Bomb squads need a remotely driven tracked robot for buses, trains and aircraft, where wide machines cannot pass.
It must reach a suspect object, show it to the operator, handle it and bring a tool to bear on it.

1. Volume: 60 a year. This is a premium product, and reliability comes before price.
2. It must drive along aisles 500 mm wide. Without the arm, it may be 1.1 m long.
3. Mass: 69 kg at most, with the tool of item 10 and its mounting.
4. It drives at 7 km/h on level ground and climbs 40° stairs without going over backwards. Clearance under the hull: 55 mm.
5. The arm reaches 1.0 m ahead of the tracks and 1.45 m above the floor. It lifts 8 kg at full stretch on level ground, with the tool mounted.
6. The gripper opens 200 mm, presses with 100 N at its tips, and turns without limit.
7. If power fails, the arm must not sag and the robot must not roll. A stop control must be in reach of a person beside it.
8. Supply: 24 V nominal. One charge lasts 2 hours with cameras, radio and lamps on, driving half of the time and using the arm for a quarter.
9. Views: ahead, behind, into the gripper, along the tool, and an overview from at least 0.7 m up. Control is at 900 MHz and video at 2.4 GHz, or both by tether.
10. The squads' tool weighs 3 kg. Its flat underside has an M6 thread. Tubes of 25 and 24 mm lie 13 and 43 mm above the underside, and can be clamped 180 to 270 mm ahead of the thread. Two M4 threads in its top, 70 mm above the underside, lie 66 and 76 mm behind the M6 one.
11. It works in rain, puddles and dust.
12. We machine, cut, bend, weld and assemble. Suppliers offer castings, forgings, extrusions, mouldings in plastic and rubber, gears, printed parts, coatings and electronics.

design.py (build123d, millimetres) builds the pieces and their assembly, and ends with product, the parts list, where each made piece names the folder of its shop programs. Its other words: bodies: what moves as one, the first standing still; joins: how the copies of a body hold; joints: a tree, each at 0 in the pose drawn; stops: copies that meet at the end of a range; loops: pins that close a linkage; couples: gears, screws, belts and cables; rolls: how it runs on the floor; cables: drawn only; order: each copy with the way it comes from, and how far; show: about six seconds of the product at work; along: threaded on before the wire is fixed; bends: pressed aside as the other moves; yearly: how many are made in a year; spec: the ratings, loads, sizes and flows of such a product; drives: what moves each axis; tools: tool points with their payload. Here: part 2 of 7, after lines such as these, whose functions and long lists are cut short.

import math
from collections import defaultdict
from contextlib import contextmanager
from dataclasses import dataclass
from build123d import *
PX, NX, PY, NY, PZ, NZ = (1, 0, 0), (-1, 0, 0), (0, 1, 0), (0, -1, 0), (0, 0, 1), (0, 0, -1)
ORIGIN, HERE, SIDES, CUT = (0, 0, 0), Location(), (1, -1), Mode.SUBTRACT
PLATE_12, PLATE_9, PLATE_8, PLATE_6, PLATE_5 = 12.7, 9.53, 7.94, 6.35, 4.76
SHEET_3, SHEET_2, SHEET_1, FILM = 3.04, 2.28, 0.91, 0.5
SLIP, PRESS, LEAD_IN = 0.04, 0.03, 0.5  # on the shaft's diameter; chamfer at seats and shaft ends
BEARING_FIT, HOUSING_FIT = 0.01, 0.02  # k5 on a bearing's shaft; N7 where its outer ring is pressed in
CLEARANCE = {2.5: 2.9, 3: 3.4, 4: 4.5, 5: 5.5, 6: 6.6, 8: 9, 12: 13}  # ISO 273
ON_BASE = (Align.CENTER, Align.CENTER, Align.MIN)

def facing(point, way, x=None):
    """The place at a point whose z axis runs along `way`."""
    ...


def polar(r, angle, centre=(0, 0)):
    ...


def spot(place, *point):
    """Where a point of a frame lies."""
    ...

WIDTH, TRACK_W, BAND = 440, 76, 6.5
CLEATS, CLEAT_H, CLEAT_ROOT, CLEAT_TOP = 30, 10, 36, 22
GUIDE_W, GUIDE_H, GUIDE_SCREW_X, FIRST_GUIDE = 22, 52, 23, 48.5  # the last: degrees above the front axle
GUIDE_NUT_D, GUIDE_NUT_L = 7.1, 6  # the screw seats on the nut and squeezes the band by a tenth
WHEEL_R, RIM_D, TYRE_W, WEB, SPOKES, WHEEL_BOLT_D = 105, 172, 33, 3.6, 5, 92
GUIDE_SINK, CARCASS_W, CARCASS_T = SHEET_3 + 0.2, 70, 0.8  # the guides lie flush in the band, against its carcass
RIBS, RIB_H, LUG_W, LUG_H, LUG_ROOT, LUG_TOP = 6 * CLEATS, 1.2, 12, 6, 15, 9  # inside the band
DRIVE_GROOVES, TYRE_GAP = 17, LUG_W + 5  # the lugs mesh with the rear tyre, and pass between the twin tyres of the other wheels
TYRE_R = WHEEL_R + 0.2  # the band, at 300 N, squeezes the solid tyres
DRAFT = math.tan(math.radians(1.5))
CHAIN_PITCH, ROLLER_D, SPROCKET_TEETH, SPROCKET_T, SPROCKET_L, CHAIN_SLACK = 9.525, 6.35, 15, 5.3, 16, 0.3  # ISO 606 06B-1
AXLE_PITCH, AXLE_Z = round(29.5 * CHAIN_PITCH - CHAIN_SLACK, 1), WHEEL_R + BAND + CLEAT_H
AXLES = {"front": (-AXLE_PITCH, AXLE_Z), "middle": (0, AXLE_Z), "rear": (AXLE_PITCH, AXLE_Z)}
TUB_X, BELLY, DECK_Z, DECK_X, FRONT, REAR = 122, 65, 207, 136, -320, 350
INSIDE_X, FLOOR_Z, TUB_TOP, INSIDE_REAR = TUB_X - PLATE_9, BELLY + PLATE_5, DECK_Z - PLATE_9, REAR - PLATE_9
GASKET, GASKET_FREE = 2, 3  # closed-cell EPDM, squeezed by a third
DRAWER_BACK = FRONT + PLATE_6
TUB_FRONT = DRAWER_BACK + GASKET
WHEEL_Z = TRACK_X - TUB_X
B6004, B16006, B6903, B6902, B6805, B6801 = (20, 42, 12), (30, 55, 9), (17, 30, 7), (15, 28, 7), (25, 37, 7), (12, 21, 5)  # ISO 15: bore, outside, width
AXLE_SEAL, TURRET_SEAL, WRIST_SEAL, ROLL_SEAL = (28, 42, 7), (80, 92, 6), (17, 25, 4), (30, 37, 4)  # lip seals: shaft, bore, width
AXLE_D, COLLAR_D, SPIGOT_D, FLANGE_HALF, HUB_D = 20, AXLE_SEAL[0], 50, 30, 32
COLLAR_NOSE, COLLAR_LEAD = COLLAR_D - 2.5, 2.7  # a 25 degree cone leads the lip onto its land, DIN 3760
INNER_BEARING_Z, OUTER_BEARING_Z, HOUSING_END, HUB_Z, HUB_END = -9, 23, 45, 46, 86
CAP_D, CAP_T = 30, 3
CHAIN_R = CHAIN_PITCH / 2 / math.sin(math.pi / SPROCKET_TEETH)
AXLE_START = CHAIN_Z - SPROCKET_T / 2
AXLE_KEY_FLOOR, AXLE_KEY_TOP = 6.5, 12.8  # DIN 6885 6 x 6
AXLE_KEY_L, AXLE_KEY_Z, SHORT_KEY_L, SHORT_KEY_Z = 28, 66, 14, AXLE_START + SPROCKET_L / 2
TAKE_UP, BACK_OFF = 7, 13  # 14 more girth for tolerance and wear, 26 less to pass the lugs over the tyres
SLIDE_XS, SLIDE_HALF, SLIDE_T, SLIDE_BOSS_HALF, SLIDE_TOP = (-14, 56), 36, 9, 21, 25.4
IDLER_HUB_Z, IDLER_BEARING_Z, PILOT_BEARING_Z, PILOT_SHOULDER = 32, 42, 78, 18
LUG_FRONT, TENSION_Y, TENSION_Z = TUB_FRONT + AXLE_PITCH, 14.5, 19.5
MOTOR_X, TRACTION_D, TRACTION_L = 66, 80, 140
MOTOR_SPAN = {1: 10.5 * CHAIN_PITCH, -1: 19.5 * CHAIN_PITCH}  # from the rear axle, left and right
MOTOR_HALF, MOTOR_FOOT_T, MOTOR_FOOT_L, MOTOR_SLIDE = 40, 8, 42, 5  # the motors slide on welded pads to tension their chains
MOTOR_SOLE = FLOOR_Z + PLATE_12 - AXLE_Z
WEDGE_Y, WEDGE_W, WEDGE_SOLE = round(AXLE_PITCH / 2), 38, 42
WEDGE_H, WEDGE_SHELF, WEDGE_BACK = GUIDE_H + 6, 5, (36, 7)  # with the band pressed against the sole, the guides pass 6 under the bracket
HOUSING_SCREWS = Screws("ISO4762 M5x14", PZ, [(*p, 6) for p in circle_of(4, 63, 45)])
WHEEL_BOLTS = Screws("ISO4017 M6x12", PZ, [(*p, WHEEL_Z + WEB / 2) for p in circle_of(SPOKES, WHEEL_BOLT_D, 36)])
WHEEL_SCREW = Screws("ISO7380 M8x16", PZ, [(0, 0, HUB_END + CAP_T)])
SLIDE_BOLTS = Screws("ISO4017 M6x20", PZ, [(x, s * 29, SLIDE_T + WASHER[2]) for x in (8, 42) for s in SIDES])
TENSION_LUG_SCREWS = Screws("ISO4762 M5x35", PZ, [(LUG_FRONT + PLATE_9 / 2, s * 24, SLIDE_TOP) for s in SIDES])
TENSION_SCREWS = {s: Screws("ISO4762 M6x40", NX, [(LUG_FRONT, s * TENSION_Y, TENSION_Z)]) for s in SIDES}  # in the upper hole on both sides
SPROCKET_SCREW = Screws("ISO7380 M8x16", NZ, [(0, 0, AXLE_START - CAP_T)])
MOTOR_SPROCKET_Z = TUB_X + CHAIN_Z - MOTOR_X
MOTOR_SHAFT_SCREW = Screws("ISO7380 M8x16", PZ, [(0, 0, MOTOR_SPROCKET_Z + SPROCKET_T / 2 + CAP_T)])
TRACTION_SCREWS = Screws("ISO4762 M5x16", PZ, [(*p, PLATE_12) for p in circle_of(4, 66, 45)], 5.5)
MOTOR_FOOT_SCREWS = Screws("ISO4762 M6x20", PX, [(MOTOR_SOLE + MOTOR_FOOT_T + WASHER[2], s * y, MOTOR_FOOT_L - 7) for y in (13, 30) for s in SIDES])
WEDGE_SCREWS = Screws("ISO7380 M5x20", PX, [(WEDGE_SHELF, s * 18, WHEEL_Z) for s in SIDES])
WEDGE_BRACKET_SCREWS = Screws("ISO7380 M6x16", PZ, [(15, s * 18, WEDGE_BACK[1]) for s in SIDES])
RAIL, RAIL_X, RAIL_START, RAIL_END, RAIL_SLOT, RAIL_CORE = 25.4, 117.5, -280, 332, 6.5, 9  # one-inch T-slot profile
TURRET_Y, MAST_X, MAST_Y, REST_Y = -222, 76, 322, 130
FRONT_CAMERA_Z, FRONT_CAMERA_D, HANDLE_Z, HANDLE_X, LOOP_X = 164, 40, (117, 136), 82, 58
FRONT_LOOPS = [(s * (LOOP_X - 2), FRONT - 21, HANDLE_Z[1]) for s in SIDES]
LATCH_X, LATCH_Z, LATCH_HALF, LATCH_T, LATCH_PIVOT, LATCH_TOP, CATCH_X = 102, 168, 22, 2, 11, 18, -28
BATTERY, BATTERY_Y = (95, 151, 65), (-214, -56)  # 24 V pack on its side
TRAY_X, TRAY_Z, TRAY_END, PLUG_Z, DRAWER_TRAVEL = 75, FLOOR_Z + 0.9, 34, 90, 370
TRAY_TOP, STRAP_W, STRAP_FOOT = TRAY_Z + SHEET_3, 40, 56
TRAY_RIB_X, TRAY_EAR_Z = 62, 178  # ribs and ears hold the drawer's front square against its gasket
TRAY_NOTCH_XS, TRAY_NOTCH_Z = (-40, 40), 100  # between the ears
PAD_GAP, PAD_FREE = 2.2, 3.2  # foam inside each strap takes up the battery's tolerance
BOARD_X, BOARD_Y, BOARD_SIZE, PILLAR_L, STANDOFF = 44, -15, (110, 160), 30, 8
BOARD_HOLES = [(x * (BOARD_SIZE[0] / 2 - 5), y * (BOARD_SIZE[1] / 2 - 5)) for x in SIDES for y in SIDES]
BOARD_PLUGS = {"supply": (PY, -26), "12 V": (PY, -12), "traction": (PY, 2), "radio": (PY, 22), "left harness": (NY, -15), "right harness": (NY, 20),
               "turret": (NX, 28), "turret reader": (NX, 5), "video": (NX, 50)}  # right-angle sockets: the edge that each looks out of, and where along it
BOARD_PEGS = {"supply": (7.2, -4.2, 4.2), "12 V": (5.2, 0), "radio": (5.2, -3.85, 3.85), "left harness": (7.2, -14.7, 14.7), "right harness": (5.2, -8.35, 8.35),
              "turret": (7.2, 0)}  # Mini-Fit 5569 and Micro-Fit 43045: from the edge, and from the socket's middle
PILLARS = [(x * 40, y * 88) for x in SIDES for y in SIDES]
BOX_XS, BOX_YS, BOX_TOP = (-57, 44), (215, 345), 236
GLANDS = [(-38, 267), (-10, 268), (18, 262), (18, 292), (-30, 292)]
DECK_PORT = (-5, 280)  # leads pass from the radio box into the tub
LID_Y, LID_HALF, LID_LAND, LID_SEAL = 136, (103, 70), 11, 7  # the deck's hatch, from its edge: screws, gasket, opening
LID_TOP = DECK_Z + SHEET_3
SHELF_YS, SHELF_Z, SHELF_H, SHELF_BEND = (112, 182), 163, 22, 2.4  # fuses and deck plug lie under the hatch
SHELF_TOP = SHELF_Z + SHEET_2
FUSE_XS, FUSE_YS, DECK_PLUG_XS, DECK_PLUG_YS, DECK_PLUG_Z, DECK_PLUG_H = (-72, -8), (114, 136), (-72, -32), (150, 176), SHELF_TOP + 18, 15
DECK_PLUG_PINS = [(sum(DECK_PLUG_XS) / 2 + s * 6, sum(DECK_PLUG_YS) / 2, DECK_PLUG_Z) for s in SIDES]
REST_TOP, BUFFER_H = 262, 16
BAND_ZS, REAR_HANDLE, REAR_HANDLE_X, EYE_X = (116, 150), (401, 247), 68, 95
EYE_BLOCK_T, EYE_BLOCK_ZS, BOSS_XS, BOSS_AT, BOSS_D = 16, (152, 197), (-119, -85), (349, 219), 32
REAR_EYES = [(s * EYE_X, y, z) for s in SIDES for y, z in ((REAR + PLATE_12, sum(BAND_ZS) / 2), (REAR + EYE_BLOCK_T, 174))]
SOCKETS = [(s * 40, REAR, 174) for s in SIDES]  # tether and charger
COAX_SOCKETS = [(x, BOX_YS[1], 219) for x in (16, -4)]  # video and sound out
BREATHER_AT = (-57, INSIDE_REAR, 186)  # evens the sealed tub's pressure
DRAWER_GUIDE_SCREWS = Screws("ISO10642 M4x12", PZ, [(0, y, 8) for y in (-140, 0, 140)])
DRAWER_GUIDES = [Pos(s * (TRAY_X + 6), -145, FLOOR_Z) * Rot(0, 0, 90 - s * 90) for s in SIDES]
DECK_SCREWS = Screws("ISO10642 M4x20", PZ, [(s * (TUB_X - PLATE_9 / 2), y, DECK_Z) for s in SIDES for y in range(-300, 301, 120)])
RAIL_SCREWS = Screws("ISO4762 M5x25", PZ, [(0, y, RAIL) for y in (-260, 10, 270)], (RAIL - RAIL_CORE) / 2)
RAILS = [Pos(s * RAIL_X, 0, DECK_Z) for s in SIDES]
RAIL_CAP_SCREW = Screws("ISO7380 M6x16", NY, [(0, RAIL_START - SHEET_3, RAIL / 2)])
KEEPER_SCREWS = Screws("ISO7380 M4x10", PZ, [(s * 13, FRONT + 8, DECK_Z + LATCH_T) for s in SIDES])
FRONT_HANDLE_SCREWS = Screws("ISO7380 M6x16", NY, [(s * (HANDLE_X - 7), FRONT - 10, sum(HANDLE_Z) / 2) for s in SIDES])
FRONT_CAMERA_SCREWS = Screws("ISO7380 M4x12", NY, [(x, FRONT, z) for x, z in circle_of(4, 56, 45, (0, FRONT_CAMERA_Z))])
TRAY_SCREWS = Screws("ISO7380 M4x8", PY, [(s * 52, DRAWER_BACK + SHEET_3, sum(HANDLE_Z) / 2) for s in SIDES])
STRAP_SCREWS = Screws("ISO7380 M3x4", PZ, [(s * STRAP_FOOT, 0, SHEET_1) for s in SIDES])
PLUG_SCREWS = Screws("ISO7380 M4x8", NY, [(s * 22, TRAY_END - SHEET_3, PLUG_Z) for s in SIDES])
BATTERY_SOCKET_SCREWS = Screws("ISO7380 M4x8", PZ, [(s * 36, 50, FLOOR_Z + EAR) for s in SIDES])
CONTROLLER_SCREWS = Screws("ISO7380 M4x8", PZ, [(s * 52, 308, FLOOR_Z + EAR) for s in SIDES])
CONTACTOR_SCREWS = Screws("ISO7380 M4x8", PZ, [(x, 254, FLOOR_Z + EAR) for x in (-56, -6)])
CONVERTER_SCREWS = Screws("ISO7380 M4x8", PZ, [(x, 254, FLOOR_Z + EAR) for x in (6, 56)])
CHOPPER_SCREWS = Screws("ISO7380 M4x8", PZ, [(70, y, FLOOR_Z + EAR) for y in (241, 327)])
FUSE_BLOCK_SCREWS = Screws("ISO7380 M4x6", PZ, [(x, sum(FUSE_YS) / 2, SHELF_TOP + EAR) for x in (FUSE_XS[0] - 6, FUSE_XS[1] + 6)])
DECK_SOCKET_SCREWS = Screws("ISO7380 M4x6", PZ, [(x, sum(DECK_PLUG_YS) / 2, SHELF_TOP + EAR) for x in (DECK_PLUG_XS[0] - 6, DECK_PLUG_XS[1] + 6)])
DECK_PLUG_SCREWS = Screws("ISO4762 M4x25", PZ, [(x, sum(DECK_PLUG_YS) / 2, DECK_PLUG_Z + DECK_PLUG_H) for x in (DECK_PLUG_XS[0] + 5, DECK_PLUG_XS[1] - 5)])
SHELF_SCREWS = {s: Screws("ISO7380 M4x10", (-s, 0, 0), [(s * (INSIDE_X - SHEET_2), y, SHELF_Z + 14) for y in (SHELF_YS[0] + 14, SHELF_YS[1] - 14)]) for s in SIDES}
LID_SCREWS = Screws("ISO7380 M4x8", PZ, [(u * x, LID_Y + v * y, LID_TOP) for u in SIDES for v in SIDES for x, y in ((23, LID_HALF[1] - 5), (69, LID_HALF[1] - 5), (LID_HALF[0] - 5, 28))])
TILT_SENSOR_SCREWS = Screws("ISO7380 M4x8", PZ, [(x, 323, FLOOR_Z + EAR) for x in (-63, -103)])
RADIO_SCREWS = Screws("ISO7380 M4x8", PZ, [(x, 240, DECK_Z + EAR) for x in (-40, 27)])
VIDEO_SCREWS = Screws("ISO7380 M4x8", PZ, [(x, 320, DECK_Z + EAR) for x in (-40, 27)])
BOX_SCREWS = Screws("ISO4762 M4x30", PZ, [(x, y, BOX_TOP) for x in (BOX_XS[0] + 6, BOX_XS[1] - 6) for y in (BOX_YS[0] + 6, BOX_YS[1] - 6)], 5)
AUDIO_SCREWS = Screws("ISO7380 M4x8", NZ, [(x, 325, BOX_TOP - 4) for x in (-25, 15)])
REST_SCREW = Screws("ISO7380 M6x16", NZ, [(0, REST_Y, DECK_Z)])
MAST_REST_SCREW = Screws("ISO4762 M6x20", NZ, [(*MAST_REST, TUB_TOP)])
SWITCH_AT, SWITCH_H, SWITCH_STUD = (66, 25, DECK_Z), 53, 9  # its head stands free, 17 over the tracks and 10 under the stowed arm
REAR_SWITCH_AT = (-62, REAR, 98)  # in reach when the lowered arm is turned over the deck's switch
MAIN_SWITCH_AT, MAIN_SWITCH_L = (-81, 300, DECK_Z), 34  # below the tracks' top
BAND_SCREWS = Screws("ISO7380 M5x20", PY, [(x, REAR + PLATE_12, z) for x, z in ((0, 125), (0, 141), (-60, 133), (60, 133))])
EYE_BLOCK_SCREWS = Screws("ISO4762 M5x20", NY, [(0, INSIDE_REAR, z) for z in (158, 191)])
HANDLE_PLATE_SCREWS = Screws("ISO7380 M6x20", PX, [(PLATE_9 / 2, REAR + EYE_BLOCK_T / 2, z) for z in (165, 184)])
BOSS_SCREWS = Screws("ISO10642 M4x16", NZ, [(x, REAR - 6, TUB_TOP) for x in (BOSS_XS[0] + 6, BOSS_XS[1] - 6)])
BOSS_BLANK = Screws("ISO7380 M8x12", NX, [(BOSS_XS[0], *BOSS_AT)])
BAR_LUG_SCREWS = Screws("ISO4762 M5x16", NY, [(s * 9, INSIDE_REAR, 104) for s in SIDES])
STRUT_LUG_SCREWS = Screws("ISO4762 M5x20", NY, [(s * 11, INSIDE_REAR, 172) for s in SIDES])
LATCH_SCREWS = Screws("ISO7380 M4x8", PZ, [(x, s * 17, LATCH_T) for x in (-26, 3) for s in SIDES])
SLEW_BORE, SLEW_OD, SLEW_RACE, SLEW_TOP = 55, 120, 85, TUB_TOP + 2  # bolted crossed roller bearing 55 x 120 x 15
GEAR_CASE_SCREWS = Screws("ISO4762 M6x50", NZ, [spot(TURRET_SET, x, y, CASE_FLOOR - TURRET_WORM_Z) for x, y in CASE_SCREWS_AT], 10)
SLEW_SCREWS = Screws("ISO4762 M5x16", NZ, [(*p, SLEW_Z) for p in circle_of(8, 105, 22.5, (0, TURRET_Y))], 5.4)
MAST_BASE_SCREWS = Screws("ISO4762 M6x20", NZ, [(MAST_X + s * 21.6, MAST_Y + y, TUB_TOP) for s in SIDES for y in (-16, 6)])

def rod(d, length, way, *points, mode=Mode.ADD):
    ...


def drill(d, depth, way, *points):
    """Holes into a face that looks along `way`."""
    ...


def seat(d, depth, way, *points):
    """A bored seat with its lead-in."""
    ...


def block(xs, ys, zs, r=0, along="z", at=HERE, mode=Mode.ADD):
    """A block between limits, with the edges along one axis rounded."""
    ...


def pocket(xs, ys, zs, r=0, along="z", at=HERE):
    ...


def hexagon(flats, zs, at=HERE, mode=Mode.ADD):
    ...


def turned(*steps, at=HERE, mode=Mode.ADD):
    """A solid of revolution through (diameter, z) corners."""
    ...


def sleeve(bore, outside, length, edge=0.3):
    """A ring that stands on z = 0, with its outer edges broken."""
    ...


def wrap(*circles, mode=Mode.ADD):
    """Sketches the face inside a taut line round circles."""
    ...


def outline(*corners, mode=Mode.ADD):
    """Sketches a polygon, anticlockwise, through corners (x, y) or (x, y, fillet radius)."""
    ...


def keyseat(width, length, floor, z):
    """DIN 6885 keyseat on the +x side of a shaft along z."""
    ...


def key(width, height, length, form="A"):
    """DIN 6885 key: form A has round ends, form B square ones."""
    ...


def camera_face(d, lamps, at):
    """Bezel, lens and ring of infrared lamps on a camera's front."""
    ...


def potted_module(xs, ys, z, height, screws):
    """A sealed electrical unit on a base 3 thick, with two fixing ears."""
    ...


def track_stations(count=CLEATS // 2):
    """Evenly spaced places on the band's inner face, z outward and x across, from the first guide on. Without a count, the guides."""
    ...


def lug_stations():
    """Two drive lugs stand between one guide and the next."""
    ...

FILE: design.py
def band_line(depth, mode=Mode.ADD):
    wrap(*[(*AXLES[end], WHEEL_R + depth) for end in ("front", "rear")], mode=mode)


def on_band(at, *half, mode=Mode.ADD):
    """Sketches a symmetric shape at a station from half of its corners: (along, outward) or with a radius, from the inside out."""
    corners = [*half, *[(-u, *rest) for u, *rest in half[::-1]]]
    outline(*[(*tuple(spot(at, 0, u, v))[1:], *r) for u, v, *r in corners], mode=mode)


def guide_grooves():
    for at in track_stations():
        on_band(at, (GUIDE_W / 2 + 0.2, -2), (GUIDE_W / 2 + 0.2, GUIDE_SINK), mode=CUT)


def carcass_section():
    with BuildSketch(Plane.YZ) as ply:
        band_line(GUIDE_SINK + CARCASS_T)
        for at in track_stations():
            on_band(at, (GUIDE_W / 2 + 1.5, GUIDE_SINK), (GUIDE_W / 2 + 1.5, GUIDE_SINK + 1.5 * CARCASS_T))  # half as thick again over the guides
        band_line(GUIDE_SINK - 0.1, CUT)
        guide_grooves()
    return ply.sketch


def track_moulding():
    """The band as it leaves the mould, its carcass included."""
    with BuildPart() as band:
        with BuildSketch(Plane.YZ):
            band_line(BAND)
            for at in track_stations(2 * CLEATS)[1::2]:
                on_band(at, (CLEAT_ROOT / 2, BAND - 2), (CLEAT_TOP / 2, BAND + CLEAT_H, 2))
            band_line(0, CUT)
            guide_grooves()
            for k, at in enumerate(track_stations(RIBS)):
                if 1 < k % 12 < 11:
                    on_band(at, (2.5, -0.5), (1.2, RIB_H), mode=CUT)
        extrude(amount=TRACK_W / 2, both=True)
        with BuildSketch(Plane.YZ):
            for at in lug_stations():
                on_band(at, (LUG_TOP / 2, -LUG_H), (LUG_ROOT / 2, -0.5), (LUG_ROOT / 2, 2))
        extrude(amount=LUG_W / 2, both=True)
    return band.part


def guide_holes():
    with Locations(*[at * Pos(s * GUIDE_SCREW_X, 0, 0) for at in track_stations() for s in SIDES]):
        Cylinder((GUIDE_NUT_D + 0.1) / 2, BAND + 1, align=ON_BASE, mode=CUT)


def make_track():
    band, carcass = track_moulding(), carcass_section()
    with BuildPart() as track:
        add(band)
        extrude(carcass, CARCASS_W / 2, both=True, mode=CUT)
        guide_holes()
    return track.part


def make_track_carcass():
    section = carcass_section()
    with BuildPart() as carcass:  # carries the track's pull
        extrude(section, CARCASS_W / 2, both=True)
        guide_holes()
    return carcass.part


def make_track_guide():
    half, inside = TRACK_W / 2, TRACK_W / 2 - SHEET_3
    with BuildPart() as guide:
        with BuildSketch(Plane.XZ):
            outline((half, -GUIDE_H), (half, SHEET_3, 3.2 + SHEET_3), (-half, SHEET_3, 3.2 + SHEET_3), (-half, -GUIDE_H),
                    (-inside, -GUIDE_H), (-inside, 0, 3.2), (inside, 0, 3.2), (inside, -GUIDE_H))
        extrude(amount=GUIDE_W / 2, both=True)
        with BuildSketch(Plane.YZ):
            SlotOverall(2 * GUIDE_H, GUIDE_W, rotation=90)
            with Locations((0, -29)):
                SlotOverall(32, 8, rotation=90, mode=CUT)
        extrude(amount=half, both=True, mode=Mode.INTERSECT)
        drill(GUIDE_NUT_D, SHEET_3, NZ, *[(s * GUIDE_SCREW_X, 0, 0) for s in SIDES])
    return guide.part


def make_guide_nut():
    return sleeve(5, GUIDE_NUT_D + 0.04, GUIDE_NUT_L, 0.2)


def make_track_screw():
    with BuildPart() as part:
        turned((0, -6), (5, -6), (5, 0), (16, 0), (15, 1.2), (9.5, 1.4), (5, 3.4), (0, 3.4))
        hexagon(3, (1.2, 3.4), mode=CUT)
    return part.part


def make_rim():
    low, high, lean, crest = WHEEL_Z - WEB / 2, WHEEL_Z + WEB / 2, 2 * TYRE_W * DRAFT, HUB_END - 8
    with BuildPart() as rim:
        turned((HUB_D + 0.2, low), (RIM_D - 7.4, low), (RIM_D - 6.4, WHEEL_Z - TYRE_W), (RIM_D - lean, WHEEL_Z - TYRE_W), (RIM_D, WHEEL_Z), (RIM_D - lean, WHEEL_Z + TYRE_W),
               (RIM_D - 6.4, WHEEL_Z + TYRE_W), (RIM_D - 7.4, high), (HUB_D + 7.4, high), (HUB_D + 6.4, HUB_END - 1), (HUB_D + 1, HUB_END - 1))
        spokes = [Plane.YZ.rotated((0, 0, 360 * k / SPOKES)) for k in range(SPOKES)]
        with BuildSketch(*[plane.offset(HUB_D / 2 + 1.5) for plane in spokes]):
            outline((-6, high), (6, high), (4, crest, 2), (-4, crest, 2))
        extrude(amount=(RIM_D - HUB_D) / 2 - 4)
        with BuildSketch(Plane.XY.offset(low)):  # the spokes are cored from behind
            with PolarLocations((RIM_D + HUB_D) / 4, SPOKES):
                Rectangle((RIM_D - HUB_D) / 2 - 7.6, 5)
        extrude(amount=crest - low - 3, taper=2, mode=CUT)
        WHEEL_BOLTS.clear()
    return rim.part


def side_wall_line(side):
    turned((RIM_D + 10, side * TYRE_W), (RIM_D + 12, side * (TYRE_W - 1)), (RIM_D + 14, side * TYRE_W), mode=CUT)


def make_tyre():
    inside = TYRE_GAP / 2
    with BuildPart() as tyre:
        with BuildSketch(Plane.XZ):
            outline((RIM_D / 2 - inside * DRAFT, inside), (TYRE_R, inside, 2), (TYRE_R, TYRE_W, 6), (RIM_D / 2 - TYRE_W * DRAFT, TYRE_W))
        revolve(axis=Axis.Z)
        side_wall_line(1)
        for z in (inside + 7, inside + 14):  # tread lines
            turned((2 * TYRE_R + 1, z - 1), (2 * TYRE_R + 1, z + 1), (2 * TYRE_R - 1.2, z), mode=CUT)
    return tyre.part


def make_drive_tyre():
    edge, floor = RIM_D / 2 - TYRE_W * DRAFT, WHEEL_R - LUG_H - 0.5
    with BuildPart() as tyre:
        with BuildSketch(Plane.XZ):
            outline((edge, -TYRE_W), (TYRE_R, -TYRE_W, 4), (TYRE_R, TYRE_W, 4), (edge, TYRE_W))  # its plain bore is stretched over the rim's crown
        revolve(axis=Axis.Z)
        with BuildSketch():
            with PolarLocations(0, DRIVE_GROOVES):
                outline((floor, -LUG_TOP / 2 - 0.5), (TYRE_R + 1, -LUG_ROOT / 2 - 1.5), (TYRE_R + 1, LUG_ROOT / 2 + 1.5), (floor, LUG_TOP / 2 + 0.5))
        extrude(amount=TYRE_W, both=True, mode=CUT)
        for s in SIDES:
            side_wall_line(s)
    return tyre.part


def make_wheel_hub():
    face = WHEEL_Z - WEB / 2
    with BuildPart() as hub:
        turned((AXLE_D + 1, HUB_Z), (40, HUB_Z), (40, face - 8), (WHEEL_BOLT_D + 14, face - 8), (WHEEL_BOLT_D + 14, face), (HUB_D, face),
               (HUB_D, HUB_END - LEAD_IN), (HUB_D - 1, HUB_END), (AXLE_D, HUB_END), (AXLE_D, HUB_Z + LEAD_IN))
        pocket((0, AXLE_KEY_TOP), (-3, 3), (HUB_Z, HUB_END))
        WHEEL_BOLTS.tap()
    return hub.part


def make_idler_hub():
    face, end, big, small, shoulder = WHEEL_Z - WEB / 2, HUB_END - 0.5, B6004[1] - HOUSING_FIT, B6902[1] - HOUSING_FIT, IDLER_BEARING_Z + B6004[2]
    with BuildPart() as hub:
        turned((big + 1, IDLER_HUB_Z), (50, IDLER_HUB_Z), (50, face - 8), (WHEEL_BOLT_D + 14, face - 8), (WHEEL_BOLT_D + 14, face), (HUB_D, face),
               (HUB_D, end - LEAD_IN), (HUB_D - 1, end), (small + 1, end), (small, end - LEAD_IN), (small, PILOT_BEARING_Z), (25, PILOT_BEARING_Z),
               (25, shoulder + 0.5), (36, shoulder + 0.5), (36, shoulder), (big, shoulder), (big, IDLER_HUB_Z + LEAD_IN))
        WHEEL_BOLTS.tap()
    return hub.part


def make_axle():
    start, end, slip, tight, collar = AXLE_START + 0.5, HUB_END - 0.5, AXLE_D - SLIP, AXLE_D + BEARING_FIT, OUTER_BEARING_Z + B6004[2]
    with BuildPart() as axle:
        turned((0, start), (slip - 1, start), (slip, start + LEAD_IN), (slip, INNER_BEARING_Z - 1), (tight, INNER_BEARING_Z), (tight, collar), (COLLAR_NOSE, collar),
               (COLLAR_D, collar + COLLAR_LEAD), (COLLAR_D, HUB_Z - 1), (COLLAR_D - 1, HUB_Z), (slip, HUB_Z), (slip, end - LEAD_IN), (slip - 1, end), (0, end))
        keyseat(6, SHORT_KEY_L + 6, AXLE_KEY_FLOOR, SHORT_KEY_Z)
        keyseat(6, AXLE_KEY_L, AXLE_KEY_FLOOR, AXLE_KEY_Z)
        WHEEL_SCREW.tap()
        SPROCKET_SCREW.tap()
    return axle.part


def make_stub_axle():
    root, tight, pilot, neck, end = AXLE_D + 2 * PRESS, AXLE_D + BEARING_FIT, B6902[0] + BEARING_FIT, IDLER_BEARING_Z + B6004[2], PILOT_BEARING_Z + B6902[2] - 0.5
    with BuildPart() as axle:
        turned((0, 0.5), (root - 1, 0.5), (root, 0.5 + LEAD_IN), (root, SLIDE_TOP), (COLLAR_D, SLIDE_TOP), (COLLAR_D, IDLER_BEARING_Z - COLLAR_LEAD), (COLLAR_NOSE, IDLER_BEARING_Z),
               (tight, IDLER_BEARING_Z), (tight, neck), (PILOT_SHOULDER, neck + 2), (PILOT_SHOULDER, PILOT_BEARING_Z), (pilot, PILOT_BEARING_Z), (pilot, end - LEAD_IN), (pilot - 1, end), (0, end))
        WHEEL_SCREW.tap()
    return axle.part


def make_axle_slide():
    front = SLIDE_XS[0]
    with BuildPart() as slide:
        block(SLIDE_XS, (-SLIDE_HALF, SLIDE_HALF), (0, SLIDE_T), 5)
        block((front, -front), (-SLIDE_BOSS_HALF, SLIDE_BOSS_HALF), (0, SLIDE_TOP))
        with BuildSketch():
            with Locations(*[(x + (TAKE_UP - BACK_OFF) / 2, y) for x, y, _ in SLIDE_BOLTS.points]):
                SlotCenterToCenter(TAKE_UP + BACK_OFF, CLEARANCE[6])
        extrude(amount=SLIDE_T, mode=CUT)
        seat(AXLE_D, SLIDE_TOP, PZ, (0, 0, SLIDE_TOP))
        drill(6, -2 * front, NX, *[(front, s * TENSION_Y, TENSION_Z) for s in SIDES])
    return slide.part


def make_tension_lug():
    with BuildPart() as lug:
        block((LUG_FRONT, LUG_FRONT + PLATE_9), (-30, 30), (0, SLIDE_TOP))
        for screws in (TENSION_LUG_SCREWS, *TENSION_SCREWS.values()):
            screws.clear()
    return lug.part


def make_axle_housing():
    start, bore, spigot = INNER_BEARING_Z, B6004[1] - HOUSING_FIT, SPIGOT_D - 0.08
    with BuildPart() as housing:
        turned((bore + 1, start), (spigot - 1, start), (spigot, start + LEAD_IN), (spigot, 0), (74, 0), (74, 6), (52, 6), (52, HOUSING_END - 1), (50, HOUSING_END),
               (bore + 1, HOUSING_END), (bore, HOUSING_END - LEAD_IN), (bore, OUTER_BEARING_Z), (36, OUTER_BEARING_Z), (36, start + B6004[2]),
               (bore, start + B6004[2]), (bore, start + LEAD_IN))
        block((-FLANGE_HALF, FLANGE_HALF), (-FLANGE_HALF, FLANGE_HALF), (start, HOUSING_END), mode=Mode.INTERSECT)
        HOUSING_SCREWS.clear()
    return housing.part


def make_bearing_spacer():
    return sleeve(AXLE_D + 0.2, 26, OUTER_BEARING_Z - INNER_BEARING_Z - B6004[2])  # takes the sprocket screw's pull from one inner ring to the other


def make_short_spacer():
    return sleeve(AXLE_D + 0.2, 26, INNER_BEARING_Z - AXLE_START - SPROCKET_L)


def make_axle_cap():
    return sleeve(CLEARANCE[8], CAP_D, CAP_T, 0.6)


def make_idler_cap():
    ring, top, bore = PILOT_BEARING_Z + B6902[2], HUB_END + CAP_T, CLEARANCE[8]
    with BuildPart() as cap:  # clamps the outer bearing, and shields it
        turned((bore, ring), (PILOT_SHOULDER, ring), (PILOT_SHOULDER, HUB_END), (CAP_D, HUB_END), (CAP_D, top - 0.6), (CAP_D - 1.2, top), (bore, top))
    return cap.part


def make_axle_seal():
    return sleeve(*AXLE_SEAL)


def make_axle_key():
    return key(6, 6, AXLE_KEY_L)


def make_short_key():
    return key(6, 6, SHORT_KEY_L, "B")

def make_sprocket():
    with BuildPart() as sprocket:
        with BuildSketch(Plane.XY.offset(-SPROCKET_T / 2)):
            Circle(CHAIN_R + 1.5)
            with PolarLocations(CHAIN_R, SPROCKET_TEETH):
                wrap((0, 0, 0.505 * ROLLER_D), (4, 0, 0.75 * ROLLER_D), mode=CUT)
        extrude(amount=SPROCKET_T)
        rod(HUB_D, SPROCKET_L, NZ, (0, 0, SPROCKET_T / 2))
        drill(AXLE_D, SPROCKET_L, PZ, (0, 0, SPROCKET_T / 2))
        pocket((0, AXLE_KEY_TOP), (-3, 3), (-SPROCKET_L, SPROCKET_L))
    return sprocket.part


def chain(run):
    """Roller chain round two sprockets, each with a tooth gap on +y."""
    gaps = [90 + 360 * k / SPROCKET_TEETH for k in range(SPROCKET_TEETH + 1)]
    first, second = [Vector(polar(CHAIN_R, a)) for a in gaps[:8]], [Vector(polar(CHAIN_R, a, (run, 0))) for a in gaps[8:]]
    rollers = first + second
    for a, b in ((first[-1], second[0]), (second[-1], first[0])):
        links = round((b - a).length / CHAIN_PITCH - 0.1)
        rollers += [a + (b - a) * k / links for k in range(1, links)]
    with BuildPart() as loop:
        with BuildSketch(Plane.XY.offset(2.9), Plane.XY.offset(-5.4)):
            wrap((0, 0, CHAIN_R + 4.1), (run, 0, CHAIN_R + 4.1))
            wrap((0, 0, CHAIN_R - 4.1), (run, 0, CHAIN_R - 4.1), mode=CUT)
        extrude(amount=2.5)
        with Locations(*rollers):
            Cylinder(ROLLER_D / 2, 5.8)
    return loop.part


def make_left_motor_chain():
    return chain(MOTOR_SPAN[1])


def make_right_motor_chain():
    return chain(MOTOR_SPAN[-1])


def make_traction_motor():
    with BuildPart() as motor:
        turned((AXLE_D + 0.1, 3), (SPIGOT_D - 0.1, 3), (SPIGOT_D - 0.1, 0), (TRACTION_D, 0), (TRACTION_D, -48), (TRACTION_D - 4, -50), (TRACTION_D - 4, -112),
               (66, -114), (66, -TRACTION_L), (0, -TRACTION_L), (0, -15), (AXLE_D + 0.1, -15))  # gearbox, motor, brake
        TRACTION_SCREWS.tap()
    return motor.part


def make_traction_motor_shaft():
    end = MOTOR_SPROCKET_Z + SPROCKET_T / 2
    with BuildPart() as shaft:
        turned((0, -15), (AXLE_D, -15), (AXLE_D, 3.5), (26, 3.5), (26, end - SPROCKET_L), (AXLE_D - SLIP, end - SPROCKET_L), (AXLE_D - SLIP, end - 0.5), (0, end - 0.5))
        block((AXLE_KEY_FLOOR, AXLE_KEY_FLOOR + 6), (-3, 3), (end - 15, end - 1))
        MOTOR_SHAFT_SCREW.tap()
    return shaft.part


def make_motor_plate():
    with BuildPart() as plate:  # x is up
        with BuildSketch():
            outline((MOTOR_SOLE, -MOTOR_HALF), (36, -MOTOR_HALF, 16), (36, MOTOR_HALF, 16), (MOTOR_SOLE, MOTOR_HALF))
        extrude(amount=PLATE_12)
        block((MOTOR_SOLE, MOTOR_SOLE + MOTOR_FOOT_T), (-MOTOR_HALF, MOTOR_HALF), (0, MOTOR_FOOT_L))
        with BuildSketch(Plane.YZ.offset(MOTOR_SOLE)):
            with Locations(*[p[1:] for p in MOTOR_FOOT_SCREWS.points]):
                SlotCenterToCenter(MOTOR_SLIDE, CLEARANCE[6])
        extrude(amount=MOTOR_FOOT_T, mode=CUT)
        seat(SPIGOT_D, PLATE_12, NZ, ORIGIN)
        TRACTION_SCREWS.clear()
    return plate.part


def make_motor_pad():
    with BuildPart() as pad:  # takes the motor's screws, so that none goes through the belly
        block((MOTOR_SOLE - PLATE_12, MOTOR_SOLE), (-MOTOR_HALF, MOTOR_HALF), (0, MOTOR_FOOT_L), 4, "x")
        MOTOR_FOOT_SCREWS.tap()
    return pad.part


def make_track_wedge():
    with BuildPart() as wedge:  # backs the band on a stair's edge; x is up
        with BuildSketch(Plane.XY.offset(WHEEL_Z)):
            outline((-WEDGE_H, -58, 3), (-30, -40, 40), (0, -32, 3), (0, 32, 3), (-30, 40, 40), (-WEDGE_H, 58, 3))
        extrude(amount=WEDGE_W / 2, both=True)
        pocket((-WEDGE_H, LUG_H + 1 - WEDGE_H), (-60, 60), (WHEEL_Z - TYRE_GAP / 2, WHEEL_Z + TYRE_GAP / 2))  # way for the lugs
        WEDGE_SCREWS.tap()
    return wedge.part


def make_wedge_bracket():
    (top, back), end = WEDGE_BACK, WHEEL_Z + WEDGE_W / 2
    with BuildPart() as bracket:
        with BuildSketch(Plane.XZ):
            outline((0, 0), (top, 0), (top, back), (WEDGE_SHELF, back, 4.2), (WEDGE_SHELF, end), (0, end))
        extrude(amount=27, both=True)
        with BuildSketch(Plane.XZ):  # gusset
            outline((WEDGE_SHELF, back), (top, back), (WEDGE_SHELF + 3, end), (WEDGE_SHELF, end))
        extrude(amount=4, both=True)
        WEDGE_SCREWS.clear()
        WEDGE_BRACKET_SCREWS.clear()
    return bracket.part


# ---------------------------------------------------------------- Hull

def axle_frame(side, y, z, x=TUB_X):
    return facing((side * x, y, z), (side, 0, 0), PZ)


def slide_frame(side, where):
    return facing((side * TUB_X, *AXLES[where]), (side, 0, 0), PY)


def motor_frame(side):
    return axle_frame(side, AXLE_PITCH - MOTOR_SPAN[side], AXLE_Z, MOTOR_X)


def make_side_plate():
    half = PLATE_9 / 2
    with BuildPart() as plate:
        block((-half, half), (TUB_FRONT, REAR), (BELLY, TUB_TOP))
        drill(SPIGOT_D, PLATE_9, PX, (half, *AXLES["rear"]))
        for where, screws in (("rear", HOUSING_SCREWS), ("middle", SLIDE_BOLTS), ("front", SLIDE_BOLTS), ("front", TENSION_LUG_SCREWS)):
            y, z = AXLES[where]
            drill(screws.d, PLATE_9, PX, *[(half, y + u, z + v) for u, v, _ in screws.points])
        drill(4, PLATE_9, PX, *[(half, y, z) for _, y, z in SHELF_SCREWS[1].points])
        drill(6, PLATE_9, PX, *[(half, s * WEDGE_Y + v, WEDGE_SOLE + WEDGE_H + u) for s in SIDES for u, v, _ in WEDGE_BRACKET_SCREWS.points])
        drill(4, 14, PZ, *[(0, y, TUB_TOP) for x, y, _ in DECK_SCREWS.points if x > 0])
    return plate.part


def make_floor():
    with BuildPart() as floor:
        block((-INSIDE_X, INSIDE_X), (TUB_FRONT, INSIDE_REAR), (BELLY, FLOOR_Z))
        drill(4, PLATE_5, PZ, *[spot(at, x, y, 0) for at in DRAWER_GUIDES for x, y, _ in DRAWER_GUIDE_SCREWS.points])
        for screws in (BATTERY_SOCKET_SCREWS, CONTROLLER_SCREWS, CONTACTOR_SCREWS, CONVERTER_SCREWS, CHOPPER_SCREWS, TILT_SENSOR_SCREWS):
            screws.tap()
    return floor.part


def make_rear_plate():
    with BuildPart() as plate:
        block((-INSIDE_X, INSIDE_X), (INSIDE_REAR, REAR), (BELLY, TUB_TOP))
        BAND_SCREWS.tap()
        BAR_LUG_SCREWS.clear()
        STRUT_LUG_SCREWS.clear()
        drill(CLEARANCE[5], PLATE_9, NY, *[(s * EYE_X, y, z) for s in SIDES for _, y, z in EYE_BLOCK_SCREWS.points])
        drill(12, PLATE_9, PY, *SOCKETS, REAR_SWITCH_AT)  # M12 x 1.5
        drill(12, PLATE_9, NY, BREATHER_AT)
    return plate.part


def make_lintel():
    with BuildPart() as lintel:  # the gasket's upper land
        block((-INSIDE_X, INSIDE_X), (TUB_FRONT, TUB_FRONT + 18), (TUB_TOP - PLATE_6, TUB_TOP))
    return lintel.part


def lid_block(inset, zs, mode=Mode.ADD):
    """The hatch's outline, so far in from its edge."""
    x, y = [half - inset for half in LID_HALF]
    block((-x, x), (LID_Y - y, LID_Y + y), zs, 24 - inset, mode=mode)


def make_deck():
    with BuildPart() as deck:
        block((-DECK_X, DECK_X), (FRONT, REAR), (TUB_TOP, DECK_Z), 4)
        seat(TURRET_SEAL[1], PLATE_9, PZ, (0, TURRET_Y, DECK_Z))
        seat(SLEW_OD, SLEW_TOP - TUB_TOP, NZ, (0, TURRET_Y, TUB_TOP))
        drill(24, PLATE_9, PZ, (*DECK_PORT, DECK_Z))
        drill(12, PLATE_9, PZ, SWITCH_AT)  # M12 x 1.5
        drill(30.5, PLATE_9, PZ, MAIN_SWITCH_AT)
        drill(5, PLATE_9, PZ, *[spot(at, x, y, 0) for at in RAILS for x, y, _ in RAIL_SCREWS.points])
        drill(4, PLATE_9, NZ, *[(BOARD_X + x, BOARD_Y + y, TUB_TOP) for x, y in PILLARS])
        drill(4, PLATE_9, PZ, *[(s * LATCH_X + x, y, DECK_Z) for s in SIDES for x, y, _ in KEEPER_SCREWS.points])
        lid_block(LID_LAND, (DECK_Z - GASKET, DECK_Z), CUT)
        lid_block(LID_LAND + LID_SEAL, (TUB_TOP, DECK_Z), CUT)
        drill(4, 7.4, PZ, *[(x, y, DECK_Z) for x, y, _ in LID_SCREWS.points])
        for xs, ys in (((-106, -6), (-150, 62)), ((14, 74), (-150, 5))):
            pocket(xs, ys, (TUB_TOP, DECK_Z - 3.5), 12)  # for lightness
        for screws in (DECK_SCREWS, MAST_REST_SCREW, MAST_BASE_SCREWS, BOSS_SCREWS):
            screws.clear()
        for screws in (SLEW_SCREWS, GEAR_CASE_SCREWS, BOX_SCREWS, RADIO_SCREWS, VIDEO_SCREWS):
            screws.tap()
    return deck.part


def make_deck_hatch():
    with BuildPart() as hatch:
        lid_block(0, (DECK_Z, LID_TOP))
        LID_SCREWS.clear()
        REST_SCREW.clear()
    return hatch.part


def make_hatch_gasket():
    zs = (DECK_Z - GASKET, DECK_Z - GASKET + GASKET_FREE)
    with BuildPart() as gasket:
        lid_block(LID_LAND + 0.5, zs)
        lid_block(LID_LAND + LID_SEAL, zs, CUT)
    return gasket.part


def make_fuse_shelf():
    top, wall = SHELF_Z + SHELF_H, INSIDE_X - SHEET_2
    with BuildPart() as shelf:  # bridges the motors
        with BuildSketch(Plane.XZ.offset(-SHELF_YS[1])):
            half = [(INSIDE_X, SHELF_Z, SHELF_BEND + SHEET_2), (INSIDE_X, top, 0), (wall, top, 0), (wall, SHELF_TOP, SHELF_BEND)]
            outline(*half, *[(-x, z, r) for x, z, r in half[::-1]])
        extrude(amount=SHELF_YS[1] - SHELF_YS[0])
        for screws in SHELF_SCREWS.values():
            screws.clear()
        FUSE_BLOCK_SCREWS.tap()
        DECK_SOCKET_SCREWS.tap()
    return shelf.part


def rail_section():
    half, core, lip = RAIL / 2, RAIL_CORE / 2, RAIL / 2 - 2.2
    with BuildSketch() as section:
        RectangleRounded(RAIL, RAIL, 1.5)
        with PolarLocations(0, 4):
            outline((core, -2.8), (lip - 1.5, -7.2), (lip, -7.2), (lip, -RAIL_SLOT / 2), (half, -RAIL_SLOT / 2), (half, RAIL_SLOT / 2),
                    (lip, RAIL_SLOT / 2), (lip, 7.2), (lip - 1.5, 7.2), (core, 2.8), mode=CUT)
        Circle(2.5, mode=CUT)
    return section.sketch


def make_deck_rail():
    section = Plane.XZ.offset(-RAIL_END).location * Pos(0, RAIL / 2) * rail_section()
    with BuildPart() as rail:
        extrude(section, RAIL_END - RAIL_START)
        RAIL_SCREWS.clear()
        RAIL_CAP_SCREW.tap()
    return rail.part


def make_rail_cap():
    with BuildPart() as cap:
        block((-RAIL / 2, RAIL / 2), (RAIL_START - SHEET_3, RAIL_START), (0, RAIL), 2, "y")
        RAIL_CAP_SCREW.clear()
    return cap.part


def make_drawer_guide():
    half, low, high, ramp, flare = 160, TRAY_Z - FLOOR_Z, TRAY_TOP - FLOOR_Z + 0.3, 4, 14
    with BuildPart() as guide:
        block((-10, 7), (-half, half), (0, 8))
        with BuildSketch(Plane.YZ.offset(-10)):  # at both ends the slot ramps up from the floor, and flares 3 upward
            mouth = [(half - ramp, low), (half, -0.2), (half, high + 3), (half - flare, high)]
            outline(*mouth, *[(-y, z) for y, z in mouth[::-1]])
        extrude(amount=4.2, mode=CUT)
        DRAWER_GUIDE_SCREWS.clear()
    return guide.part


def make_drawer_front():
    top = TUB_TOP - 0.6
    with BuildPart() as plate:
        with BuildSketch(Plane.XZ.offset(-DRAWER_BACK)):
            outline((-TUB_X, BELLY - 2, 3), (TUB_X, BELLY - 2, 3), (DECK_X, 99, 3), (DECK_X, top, 2), (-DECK_X, top, 2), (-DECK_X, 99, 3))
        extrude(amount=PLATE_6)
        drill(FRONT_CAMERA_D + 0.6, PLATE_6, NY, (0, FRONT, FRONT_CAMERA_Z))
        drill(4, PLATE_6, NY, *[(s * LATCH_X + x, FRONT, LATCH_Z + z) for s in SIDES for z, x, _ in LATCH_SCREWS.points])
        FRONT_CAMERA_SCREWS.clear()
        FRONT_HANDLE_SCREWS.tap()
        TRAY_SCREWS.tap()
    return plate.part


def make_drawer_gasket():
    ys = (TUB_FRONT - GASKET_FREE, TUB_FRONT)
    with BuildPart() as gasket:
        block((-TUB_X, TUB_X), ys, (BELLY, TUB_TOP))
        pocket((-INSIDE_X, INSIDE_X), ys, (FLOOR_Z, TUB_TOP - 6), 2, "y")
    return gasket.part


def make_front_handle():
    with BuildPart() as handle:
        with BuildSketch(Plane.XY.offset(HANDLE_Z[0])):
            half = [(LOOP_X + 6, FRONT - 42, 16), (LOOP_X + 6, FRONT - 10, 4.5), (HANDLE_X, FRONT - 10, 1), (HANDLE_X, FRONT, 0), (LOOP_X - 10, FRONT, 0), (LOOP_X - 10, FRONT - 31, 8)]
            outline(*half, *[(-x, y, r) for x, y, r in half[::-1]])
        extrude(amount=HANDLE_Z[1] - HANDLE_Z[0])
        FRONT_HANDLE_SCREWS.clear()
        drill(6, HANDLE_Z[1] - HANDLE_Z[0], PZ, *FRONT_LOOPS)
    return handle.part


def eye_bolt(d, inside, wire, length):
    with BuildPart() as eye:
        turned((0, -length), (d, -length), (d, 0), (2.2 * d, 0), (2.2 * d, 3), (wire + 2, wire + 2), (0, wire + 2))
        with Locations(Pos(0, 0, inside / 2 + wire + 3) * Rot(90, 0, 0)):
            Torus((inside + wire) / 2, wire / 2)
    return eye.part


def make_front_loop():
    return eye_bolt(6, 22, 6, 12)


def make_towing_eye():
    return eye_bolt(8, 19, 6.5, 9)


def make_front_camera():
    with BuildPart() as camera:
        block((-25, 25), (DRAWER_BACK, DRAWER_BACK + 18), (FRONT_CAMERA_Z - 25, FRONT_CAMERA_Z + 25), 4, "y")
        rod(FRONT_CAMERA_D, PLATE_6, PY, (0, FRONT + 1, FRONT_CAMERA_Z))
        camera_face(FRONT_CAMERA_D, 10, facing((0, FRONT + 1, FRONT_CAMERA_Z), NY))
        FRONT_CAMERA_SCREWS.tap()
    return camera.part


def make_battery_tray():
    top, r = PLUG_Z + 8, 3.2
    with BuildPart() as tray:
        with BuildSketch(Plane.YZ):
            outline((DRAWER_BACK, TRAY_EAR_Z), (DRAWER_BACK, TRAY_Z, r + SHEET_3), (TRAY_END, TRAY_Z, r + SHEET_3), (TRAY_END, top), (TRAY_END - SHEET_3, top),
                    (TRAY_END - SHEET_3, TRAY_TOP, r), (DRAWER_BACK + SHEET_3, TRAY_TOP, r), (DRAWER_BACK + SHEET_3, TRAY_EAR_Z))
        extrude(amount=TRAY_X - 8, both=True)
        pocket(TRAY_NOTCH_XS, (DRAWER_BACK, DRAWER_BACK + SHEET_3), (TRAY_NOTCH_Z, TRAY_EAR_Z + 10), 6, "y")
        block((-TRAY_X, TRAY_X), (DRAWER_BACK + 14, TRAY_END - 14), (TRAY_Z, TRAY_TOP), 7)  # the edges that run in the guides
        drill(3, SHEET_3, PZ, *[(x, y, TRAY_TOP) for y in BATTERY_Y for x, _, _ in STRAP_SCREWS.points])
        TRAY_SCREWS.clear()
        PLUG_SCREWS.clear()
    return tray.part


def make_tray_rib():
    front, rear, top = DRAWER_BACK + SHEET_3, TRAY_END - 14, TRAY_TOP + 22
    with BuildPart() as rib:
        with BuildSketch(Plane.YZ):
            outline((front + 4, TRAY_TOP), (rear, TRAY_TOP), (rear, TRAY_TOP + 10, 3), (front + 120, top), (front + 30, top + 12, 20), (front + 7, TRAY_EAR_Z, 3),
                    (front, TRAY_EAR_Z), (front, TRAY_TOP + 4))
        extrude(amount=SHEET_3 / 2, both=True)
    return rib.part


def make_battery_pad():
    with BuildPart() as pad:
        Box(BATTERY[0] - 10, STRAP_W, PAD_FREE, align=ON_BASE)
    return pad.part


def make_battery_side_pad():
    with BuildPart() as pad:
        Box(7, STRAP_W / 2, PAD_FREE, align=ON_BASE)
    return pad.part


def make_battery():
    with BuildPart() as battery:
        Box(*BATTERY, align=ON_BASE)
        fillet(battery.edges(), 2)
    return battery.part


def make_battery_strap():
    x, y, top, t = BATTERY[0] / 2 + PAD_GAP, BATTERY[1] / 2 + PAD_GAP, BATTERY[2] + PAD_GAP, SHEET_1
    with BuildPart() as strap:
        with BuildSketch(Plane.XZ):
            half = [(x, top, 1), (x, 0, 1 + t), (STRAP_FOOT + 5, 0, 0), (STRAP_FOOT + 5, t, 0), (x + t, t, 1), (x + t, top + t, 1 + t)]
            outline(*half, *[(-u, v, r) for u, v, r in half[::-1]])
        extrude(amount=STRAP_W / 2, both=True)
        with BuildSketch(Plane.YZ):  # two tabs hold the battery's ends
            half = [(y, top, 1), (y, top - 12, 0), (y + t, top - 12, 0), (y + t, top + t, 1 + t)]
            outline(*half, *[(-u, v, r) for u, v, r in half[::-1]])
        extrude(amount=STRAP_W / 4, both=True)
        STRAP_SCREWS.clear()
    return strap.part


def make_drawer_plug():
    with BuildPart() as plug:
        block((-28, 28), (TRAY_END, TRAY_END + 9), (PLUG_Z - 8, PLUG_Z + 20), 2, "y")
        rod(6, 6, PY, *[(s * 9, TRAY_END + 9, PLUG_Z) for s in SIDES])
        PLUG_SCREWS.tap()
    return plug.part


def make_drawer_socket():
    body = potted_module((-28, 28), (TRAY_END + 9, TRAY_END + 23), FLOOR_Z, 28, BATTERY_SOCKET_SCREWS)
    with BuildPart() as socket:
        add(body)
        drill(6.2, 7, NY, *[(s * 9, TRAY_END + 9, PLUG_Z) for s in SIDES])
    return socket.part


def make_traction_controller():
    return potted_module((-45, 45), (282, 334), FLOOR_Z, 26, CONTROLLER_SCREWS)


def make_contactor():
    return potted_module((-49, -13), (236, 272), FLOOR_Z, 36, CONTACTOR_SCREWS)


def make_converter():
    return potted_module((13, 49), (234, 274), FLOOR_Z, 20, CONVERTER_SCREWS)


def make_brake_chopper():
    return potted_module((64, 104), (248, 320), FLOOR_Z, 18, CHOPPER_SCREWS)


def make_fuse_block():
    return potted_module(FUSE_XS, FUSE_YS, SHELF_TOP, 30, FUSE_BLOCK_SCREWS)


def make_deck_socket():
    body = potted_module(DECK_PLUG_XS, DECK_PLUG_YS, SHELF_TOP, DECK_PLUG_Z - SHELF_TOP, DECK_SOCKET_SCREWS)
    with BuildPart() as socket:
        add(body)
        drill(6.2, 9, PZ, *DECK_PLUG_PINS)
        DECK_PLUG_SCREWS.tap()
    return socket.part


def make_deck_plug():
    with BuildPart() as plug:
        block(DECK_PLUG_XS, DECK_PLUG_YS, (DECK_PLUG_Z, DECK_PLUG_Z + DECK_PLUG_H), 3)
        rod(6, 8, NZ, *DECK_PLUG_PINS)
        DECK_PLUG_SCREWS.clear()
    return plug.part


def make_tilt_sensor():
    return potted_module((-97, -69), (312, 334), FLOOR_Z, 14, TILT_SENSOR_SCREWS)


def make_main_switch():
    with BuildPart() as switch:
        turned((0, -MAIN_SWITCH_L), (28, -MAIN_SWITCH_L), (28, -18), (30, -18), (30, 0), (38, 0), (38, 4), (26, 6), (0, 6))
        block((-4, 4), (-14, 14), (5, 18), 3)
    return switch.part


def make_main_switch_nut():
    with BuildPart() as nut:
        hexagon(36, (0, 5))
        Hole(15)
    return nut.part


def make_data_radio():
    return potted_module((-33, 20), (226, 254), DECK_Z, 14, RADIO_SCREWS)

def make_video_transmitter():
    return potted_module((-33, 20), (306, 334), DECK_Z, 14, VIDEO_SCREWS)


def make_board_tray():
    with BuildPart() as tray:
        block((-58, 58), (-96, 96), (0, SHEET_3), 5)
        drill(3, SHEET_3, NZ, *BOARD_HOLES)
        drill(CLEARANCE[4], SHEET_3, NZ, *PILLARS)
    return tray.part


def by_socket(name, inset, aside=0):
    (u, v, _), along = BOARD_PLUGS[name]
    return u * (BOARD_SIZE[0] / 2 - inset) or along + aside, v * (BOARD_SIZE[1] / 2 - inset) or along + aside


def make_drive_board():
    with BuildPart() as board:
        Box(*BOARD_SIZE, 1.6, align=ON_BASE)
        drill(3.2, 1.6, NZ, *BOARD_HOLES)
        drill(3, 1.6, NZ, *[by_socket(name, inset, aside) for name, (inset, *pegs) in BOARD_PEGS.items() for aside in pegs])
    return board.part


def standoff(d, flats, length, stud):
    with BuildPart() as post:
        hexagon(flats, (0, length))
        rod(d, stud, NZ, ORIGIN)
        drill(d, 2 * d + 0.5, PZ, (0, 0, length))
    return post.part


def make_board_standoff():
    return standoff(3, 5.5, STANDOFF, 4)


def make_tray_pillar():
    return standoff(4, 7, PILLAR_L, 8)


def make_radio_box():
    with BuildPart() as box:
        block(BOX_XS, BOX_YS, (DECK_Z, BOX_TOP), 6)
        pocket((BOX_XS[0] + 4, BOX_XS[1] - 4), (BOX_YS[0] + 4, BOX_YS[1] - 4), (DECK_Z, BOX_TOP - 4), 20)
        drill(12, 4, PZ, *[(x, y, BOX_TOP) for x, y in GLANDS])  # M12 x 1.5
        drill(7, 4, PZ, (-5, 325, BOX_TOP))
        drill(8, 4, PY, *COAX_SOCKETS)  # M8 x 1
        BOX_SCREWS.clear()
        AUDIO_SCREWS.clear()
    return box.part


def make_gland():
    with BuildPart() as gland:
        turned((0, -6), (12, -6), (12, 14), (15, 14), (11, 19), (0, 19))
        hexagon(16, (0, 3))
        hexagon(16, (5, 14))
        drill(5.2, 25, PZ, (0, 0, 19))
    return gland.part


def make_audio_unit():
    with BuildPart() as unit:
        block((-38, 28), (308, 342), (BOX_TOP, BOX_TOP + 32), 4, "y")
        for k in range(5):
            pocket((-26, 16), (341, 342), (BOX_TOP + 6 + 4.5 * k, BOX_TOP + 8 + 4.5 * k))
        AUDIO_SCREWS.tap()
    return unit.part


def make_stop_switch():
    neck, head = SWITCH_H - 20, SWITCH_H - 13
    with BuildPart() as switch:
        turned((0, -SWITCH_STUD), (12, -SWITCH_STUD), (12, 0), (30, 0), (30, neck), (20, neck), (20, head), (40, head), (40, head + 7), (30, head + 11.5), (0, SWITCH_H))
    return switch.part


def make_rear_socket():
    with BuildPart() as socket:
        turned((0, -12), (12, -12), (12, 0), (15, 0), (15, 13), (11, 13), (11, 5), (0, 5))
        hexagon(18, (0, 4))
    return socket.part


def make_coax_socket():
    with BuildPart() as socket:
        turned((0, -6), (8, -6), (8, 7), (5, 7), (5, 3), (0, 3))
        hexagon(11, (0, 2))
    return socket.part


def make_breather():
    with BuildPart() as breather:
        turned((6, -9.5), (12, -9.5), (12, 4), (15, 4), (14, 7), (0, 7), (0, 3), (6, 3))
        hexagon(16, (0, 4))
    return breather.part


def make_arm_rest():
    top = REST_TOP - BUFFER_H - LID_TOP
    with BuildPart() as post:
        turned((0, 0), (32, 0), (32, top - 5), (38, top - 5), (38, top), (0, top))
        drill(6, top, NZ, ORIGIN)
    return post.part


def buffer(d, height, stud, length):
    with BuildPart() as pad:
        turned((0, -length), (stud, -length), (stud, 0), (d, 0), (d - 1, height - 2), (d - 5, height), (0, height))
    return pad.part


def make_rest_buffer():
    return buffer(38, BUFFER_H, 6, 12)


def make_rear_band():
    with BuildPart() as band:
        block((-TUB_X, TUB_X), (REAR, REAR + PLATE_12), BAND_ZS, 3, "y")
        BAND_SCREWS.clear()
        drill(8, PLATE_12, PY, *REAR_EYES[::2])
    return band.part


def make_handle_plate():
    with BuildPart() as plate:
        with BuildSketch(Plane.YZ):
            wrap((REAR, 154), (364, 170, 16), (370, 226, 42), (*REAR_HANDLE, 13), (366, 218, -21), (REAR, 196))
        extrude(amount=PLATE_9 / 2, both=True)
        drill(CLEARANCE[8], PLATE_9, PX, (PLATE_9 / 2, *REAR_HANDLE))
        HANDLE_PLATE_SCREWS.clear()
    return plate.part


def make_eye_block():
    half = EYE_X - REAR_HANDLE_X - PLATE_9
    with BuildPart() as pad:  # carries the upper towing eye and the handle
        block((-half, half), (REAR, REAR + EYE_BLOCK_T), EYE_BLOCK_ZS, 4, "y")
        drill(8, EYE_BLOCK_T, PY, (0, *REAR_EYES[1][1:]))
        drill(6, 2 * half, PX, *[(half, y, z) for _, y, z in HANDLE_PLATE_SCREWS.points])
        drill(5, PLATE_9 + EYE_BLOCK_T, NY, *EYE_BLOCK_SCREWS.points)
    return pad.part


def make_accessory_boss():
    with BuildPart() as boss:  # the pivot for a rear accessory; a screw blanks its thread
        rod(BOSS_D, BOSS_XS[1] - BOSS_XS[0], PX, (BOSS_XS[0], *BOSS_AT))
        split(bisect_by=Plane.XY.offset(DECK_Z))
        BOSS_SCREWS.tap()
        BOSS_BLANK.tap()
    return boss.part
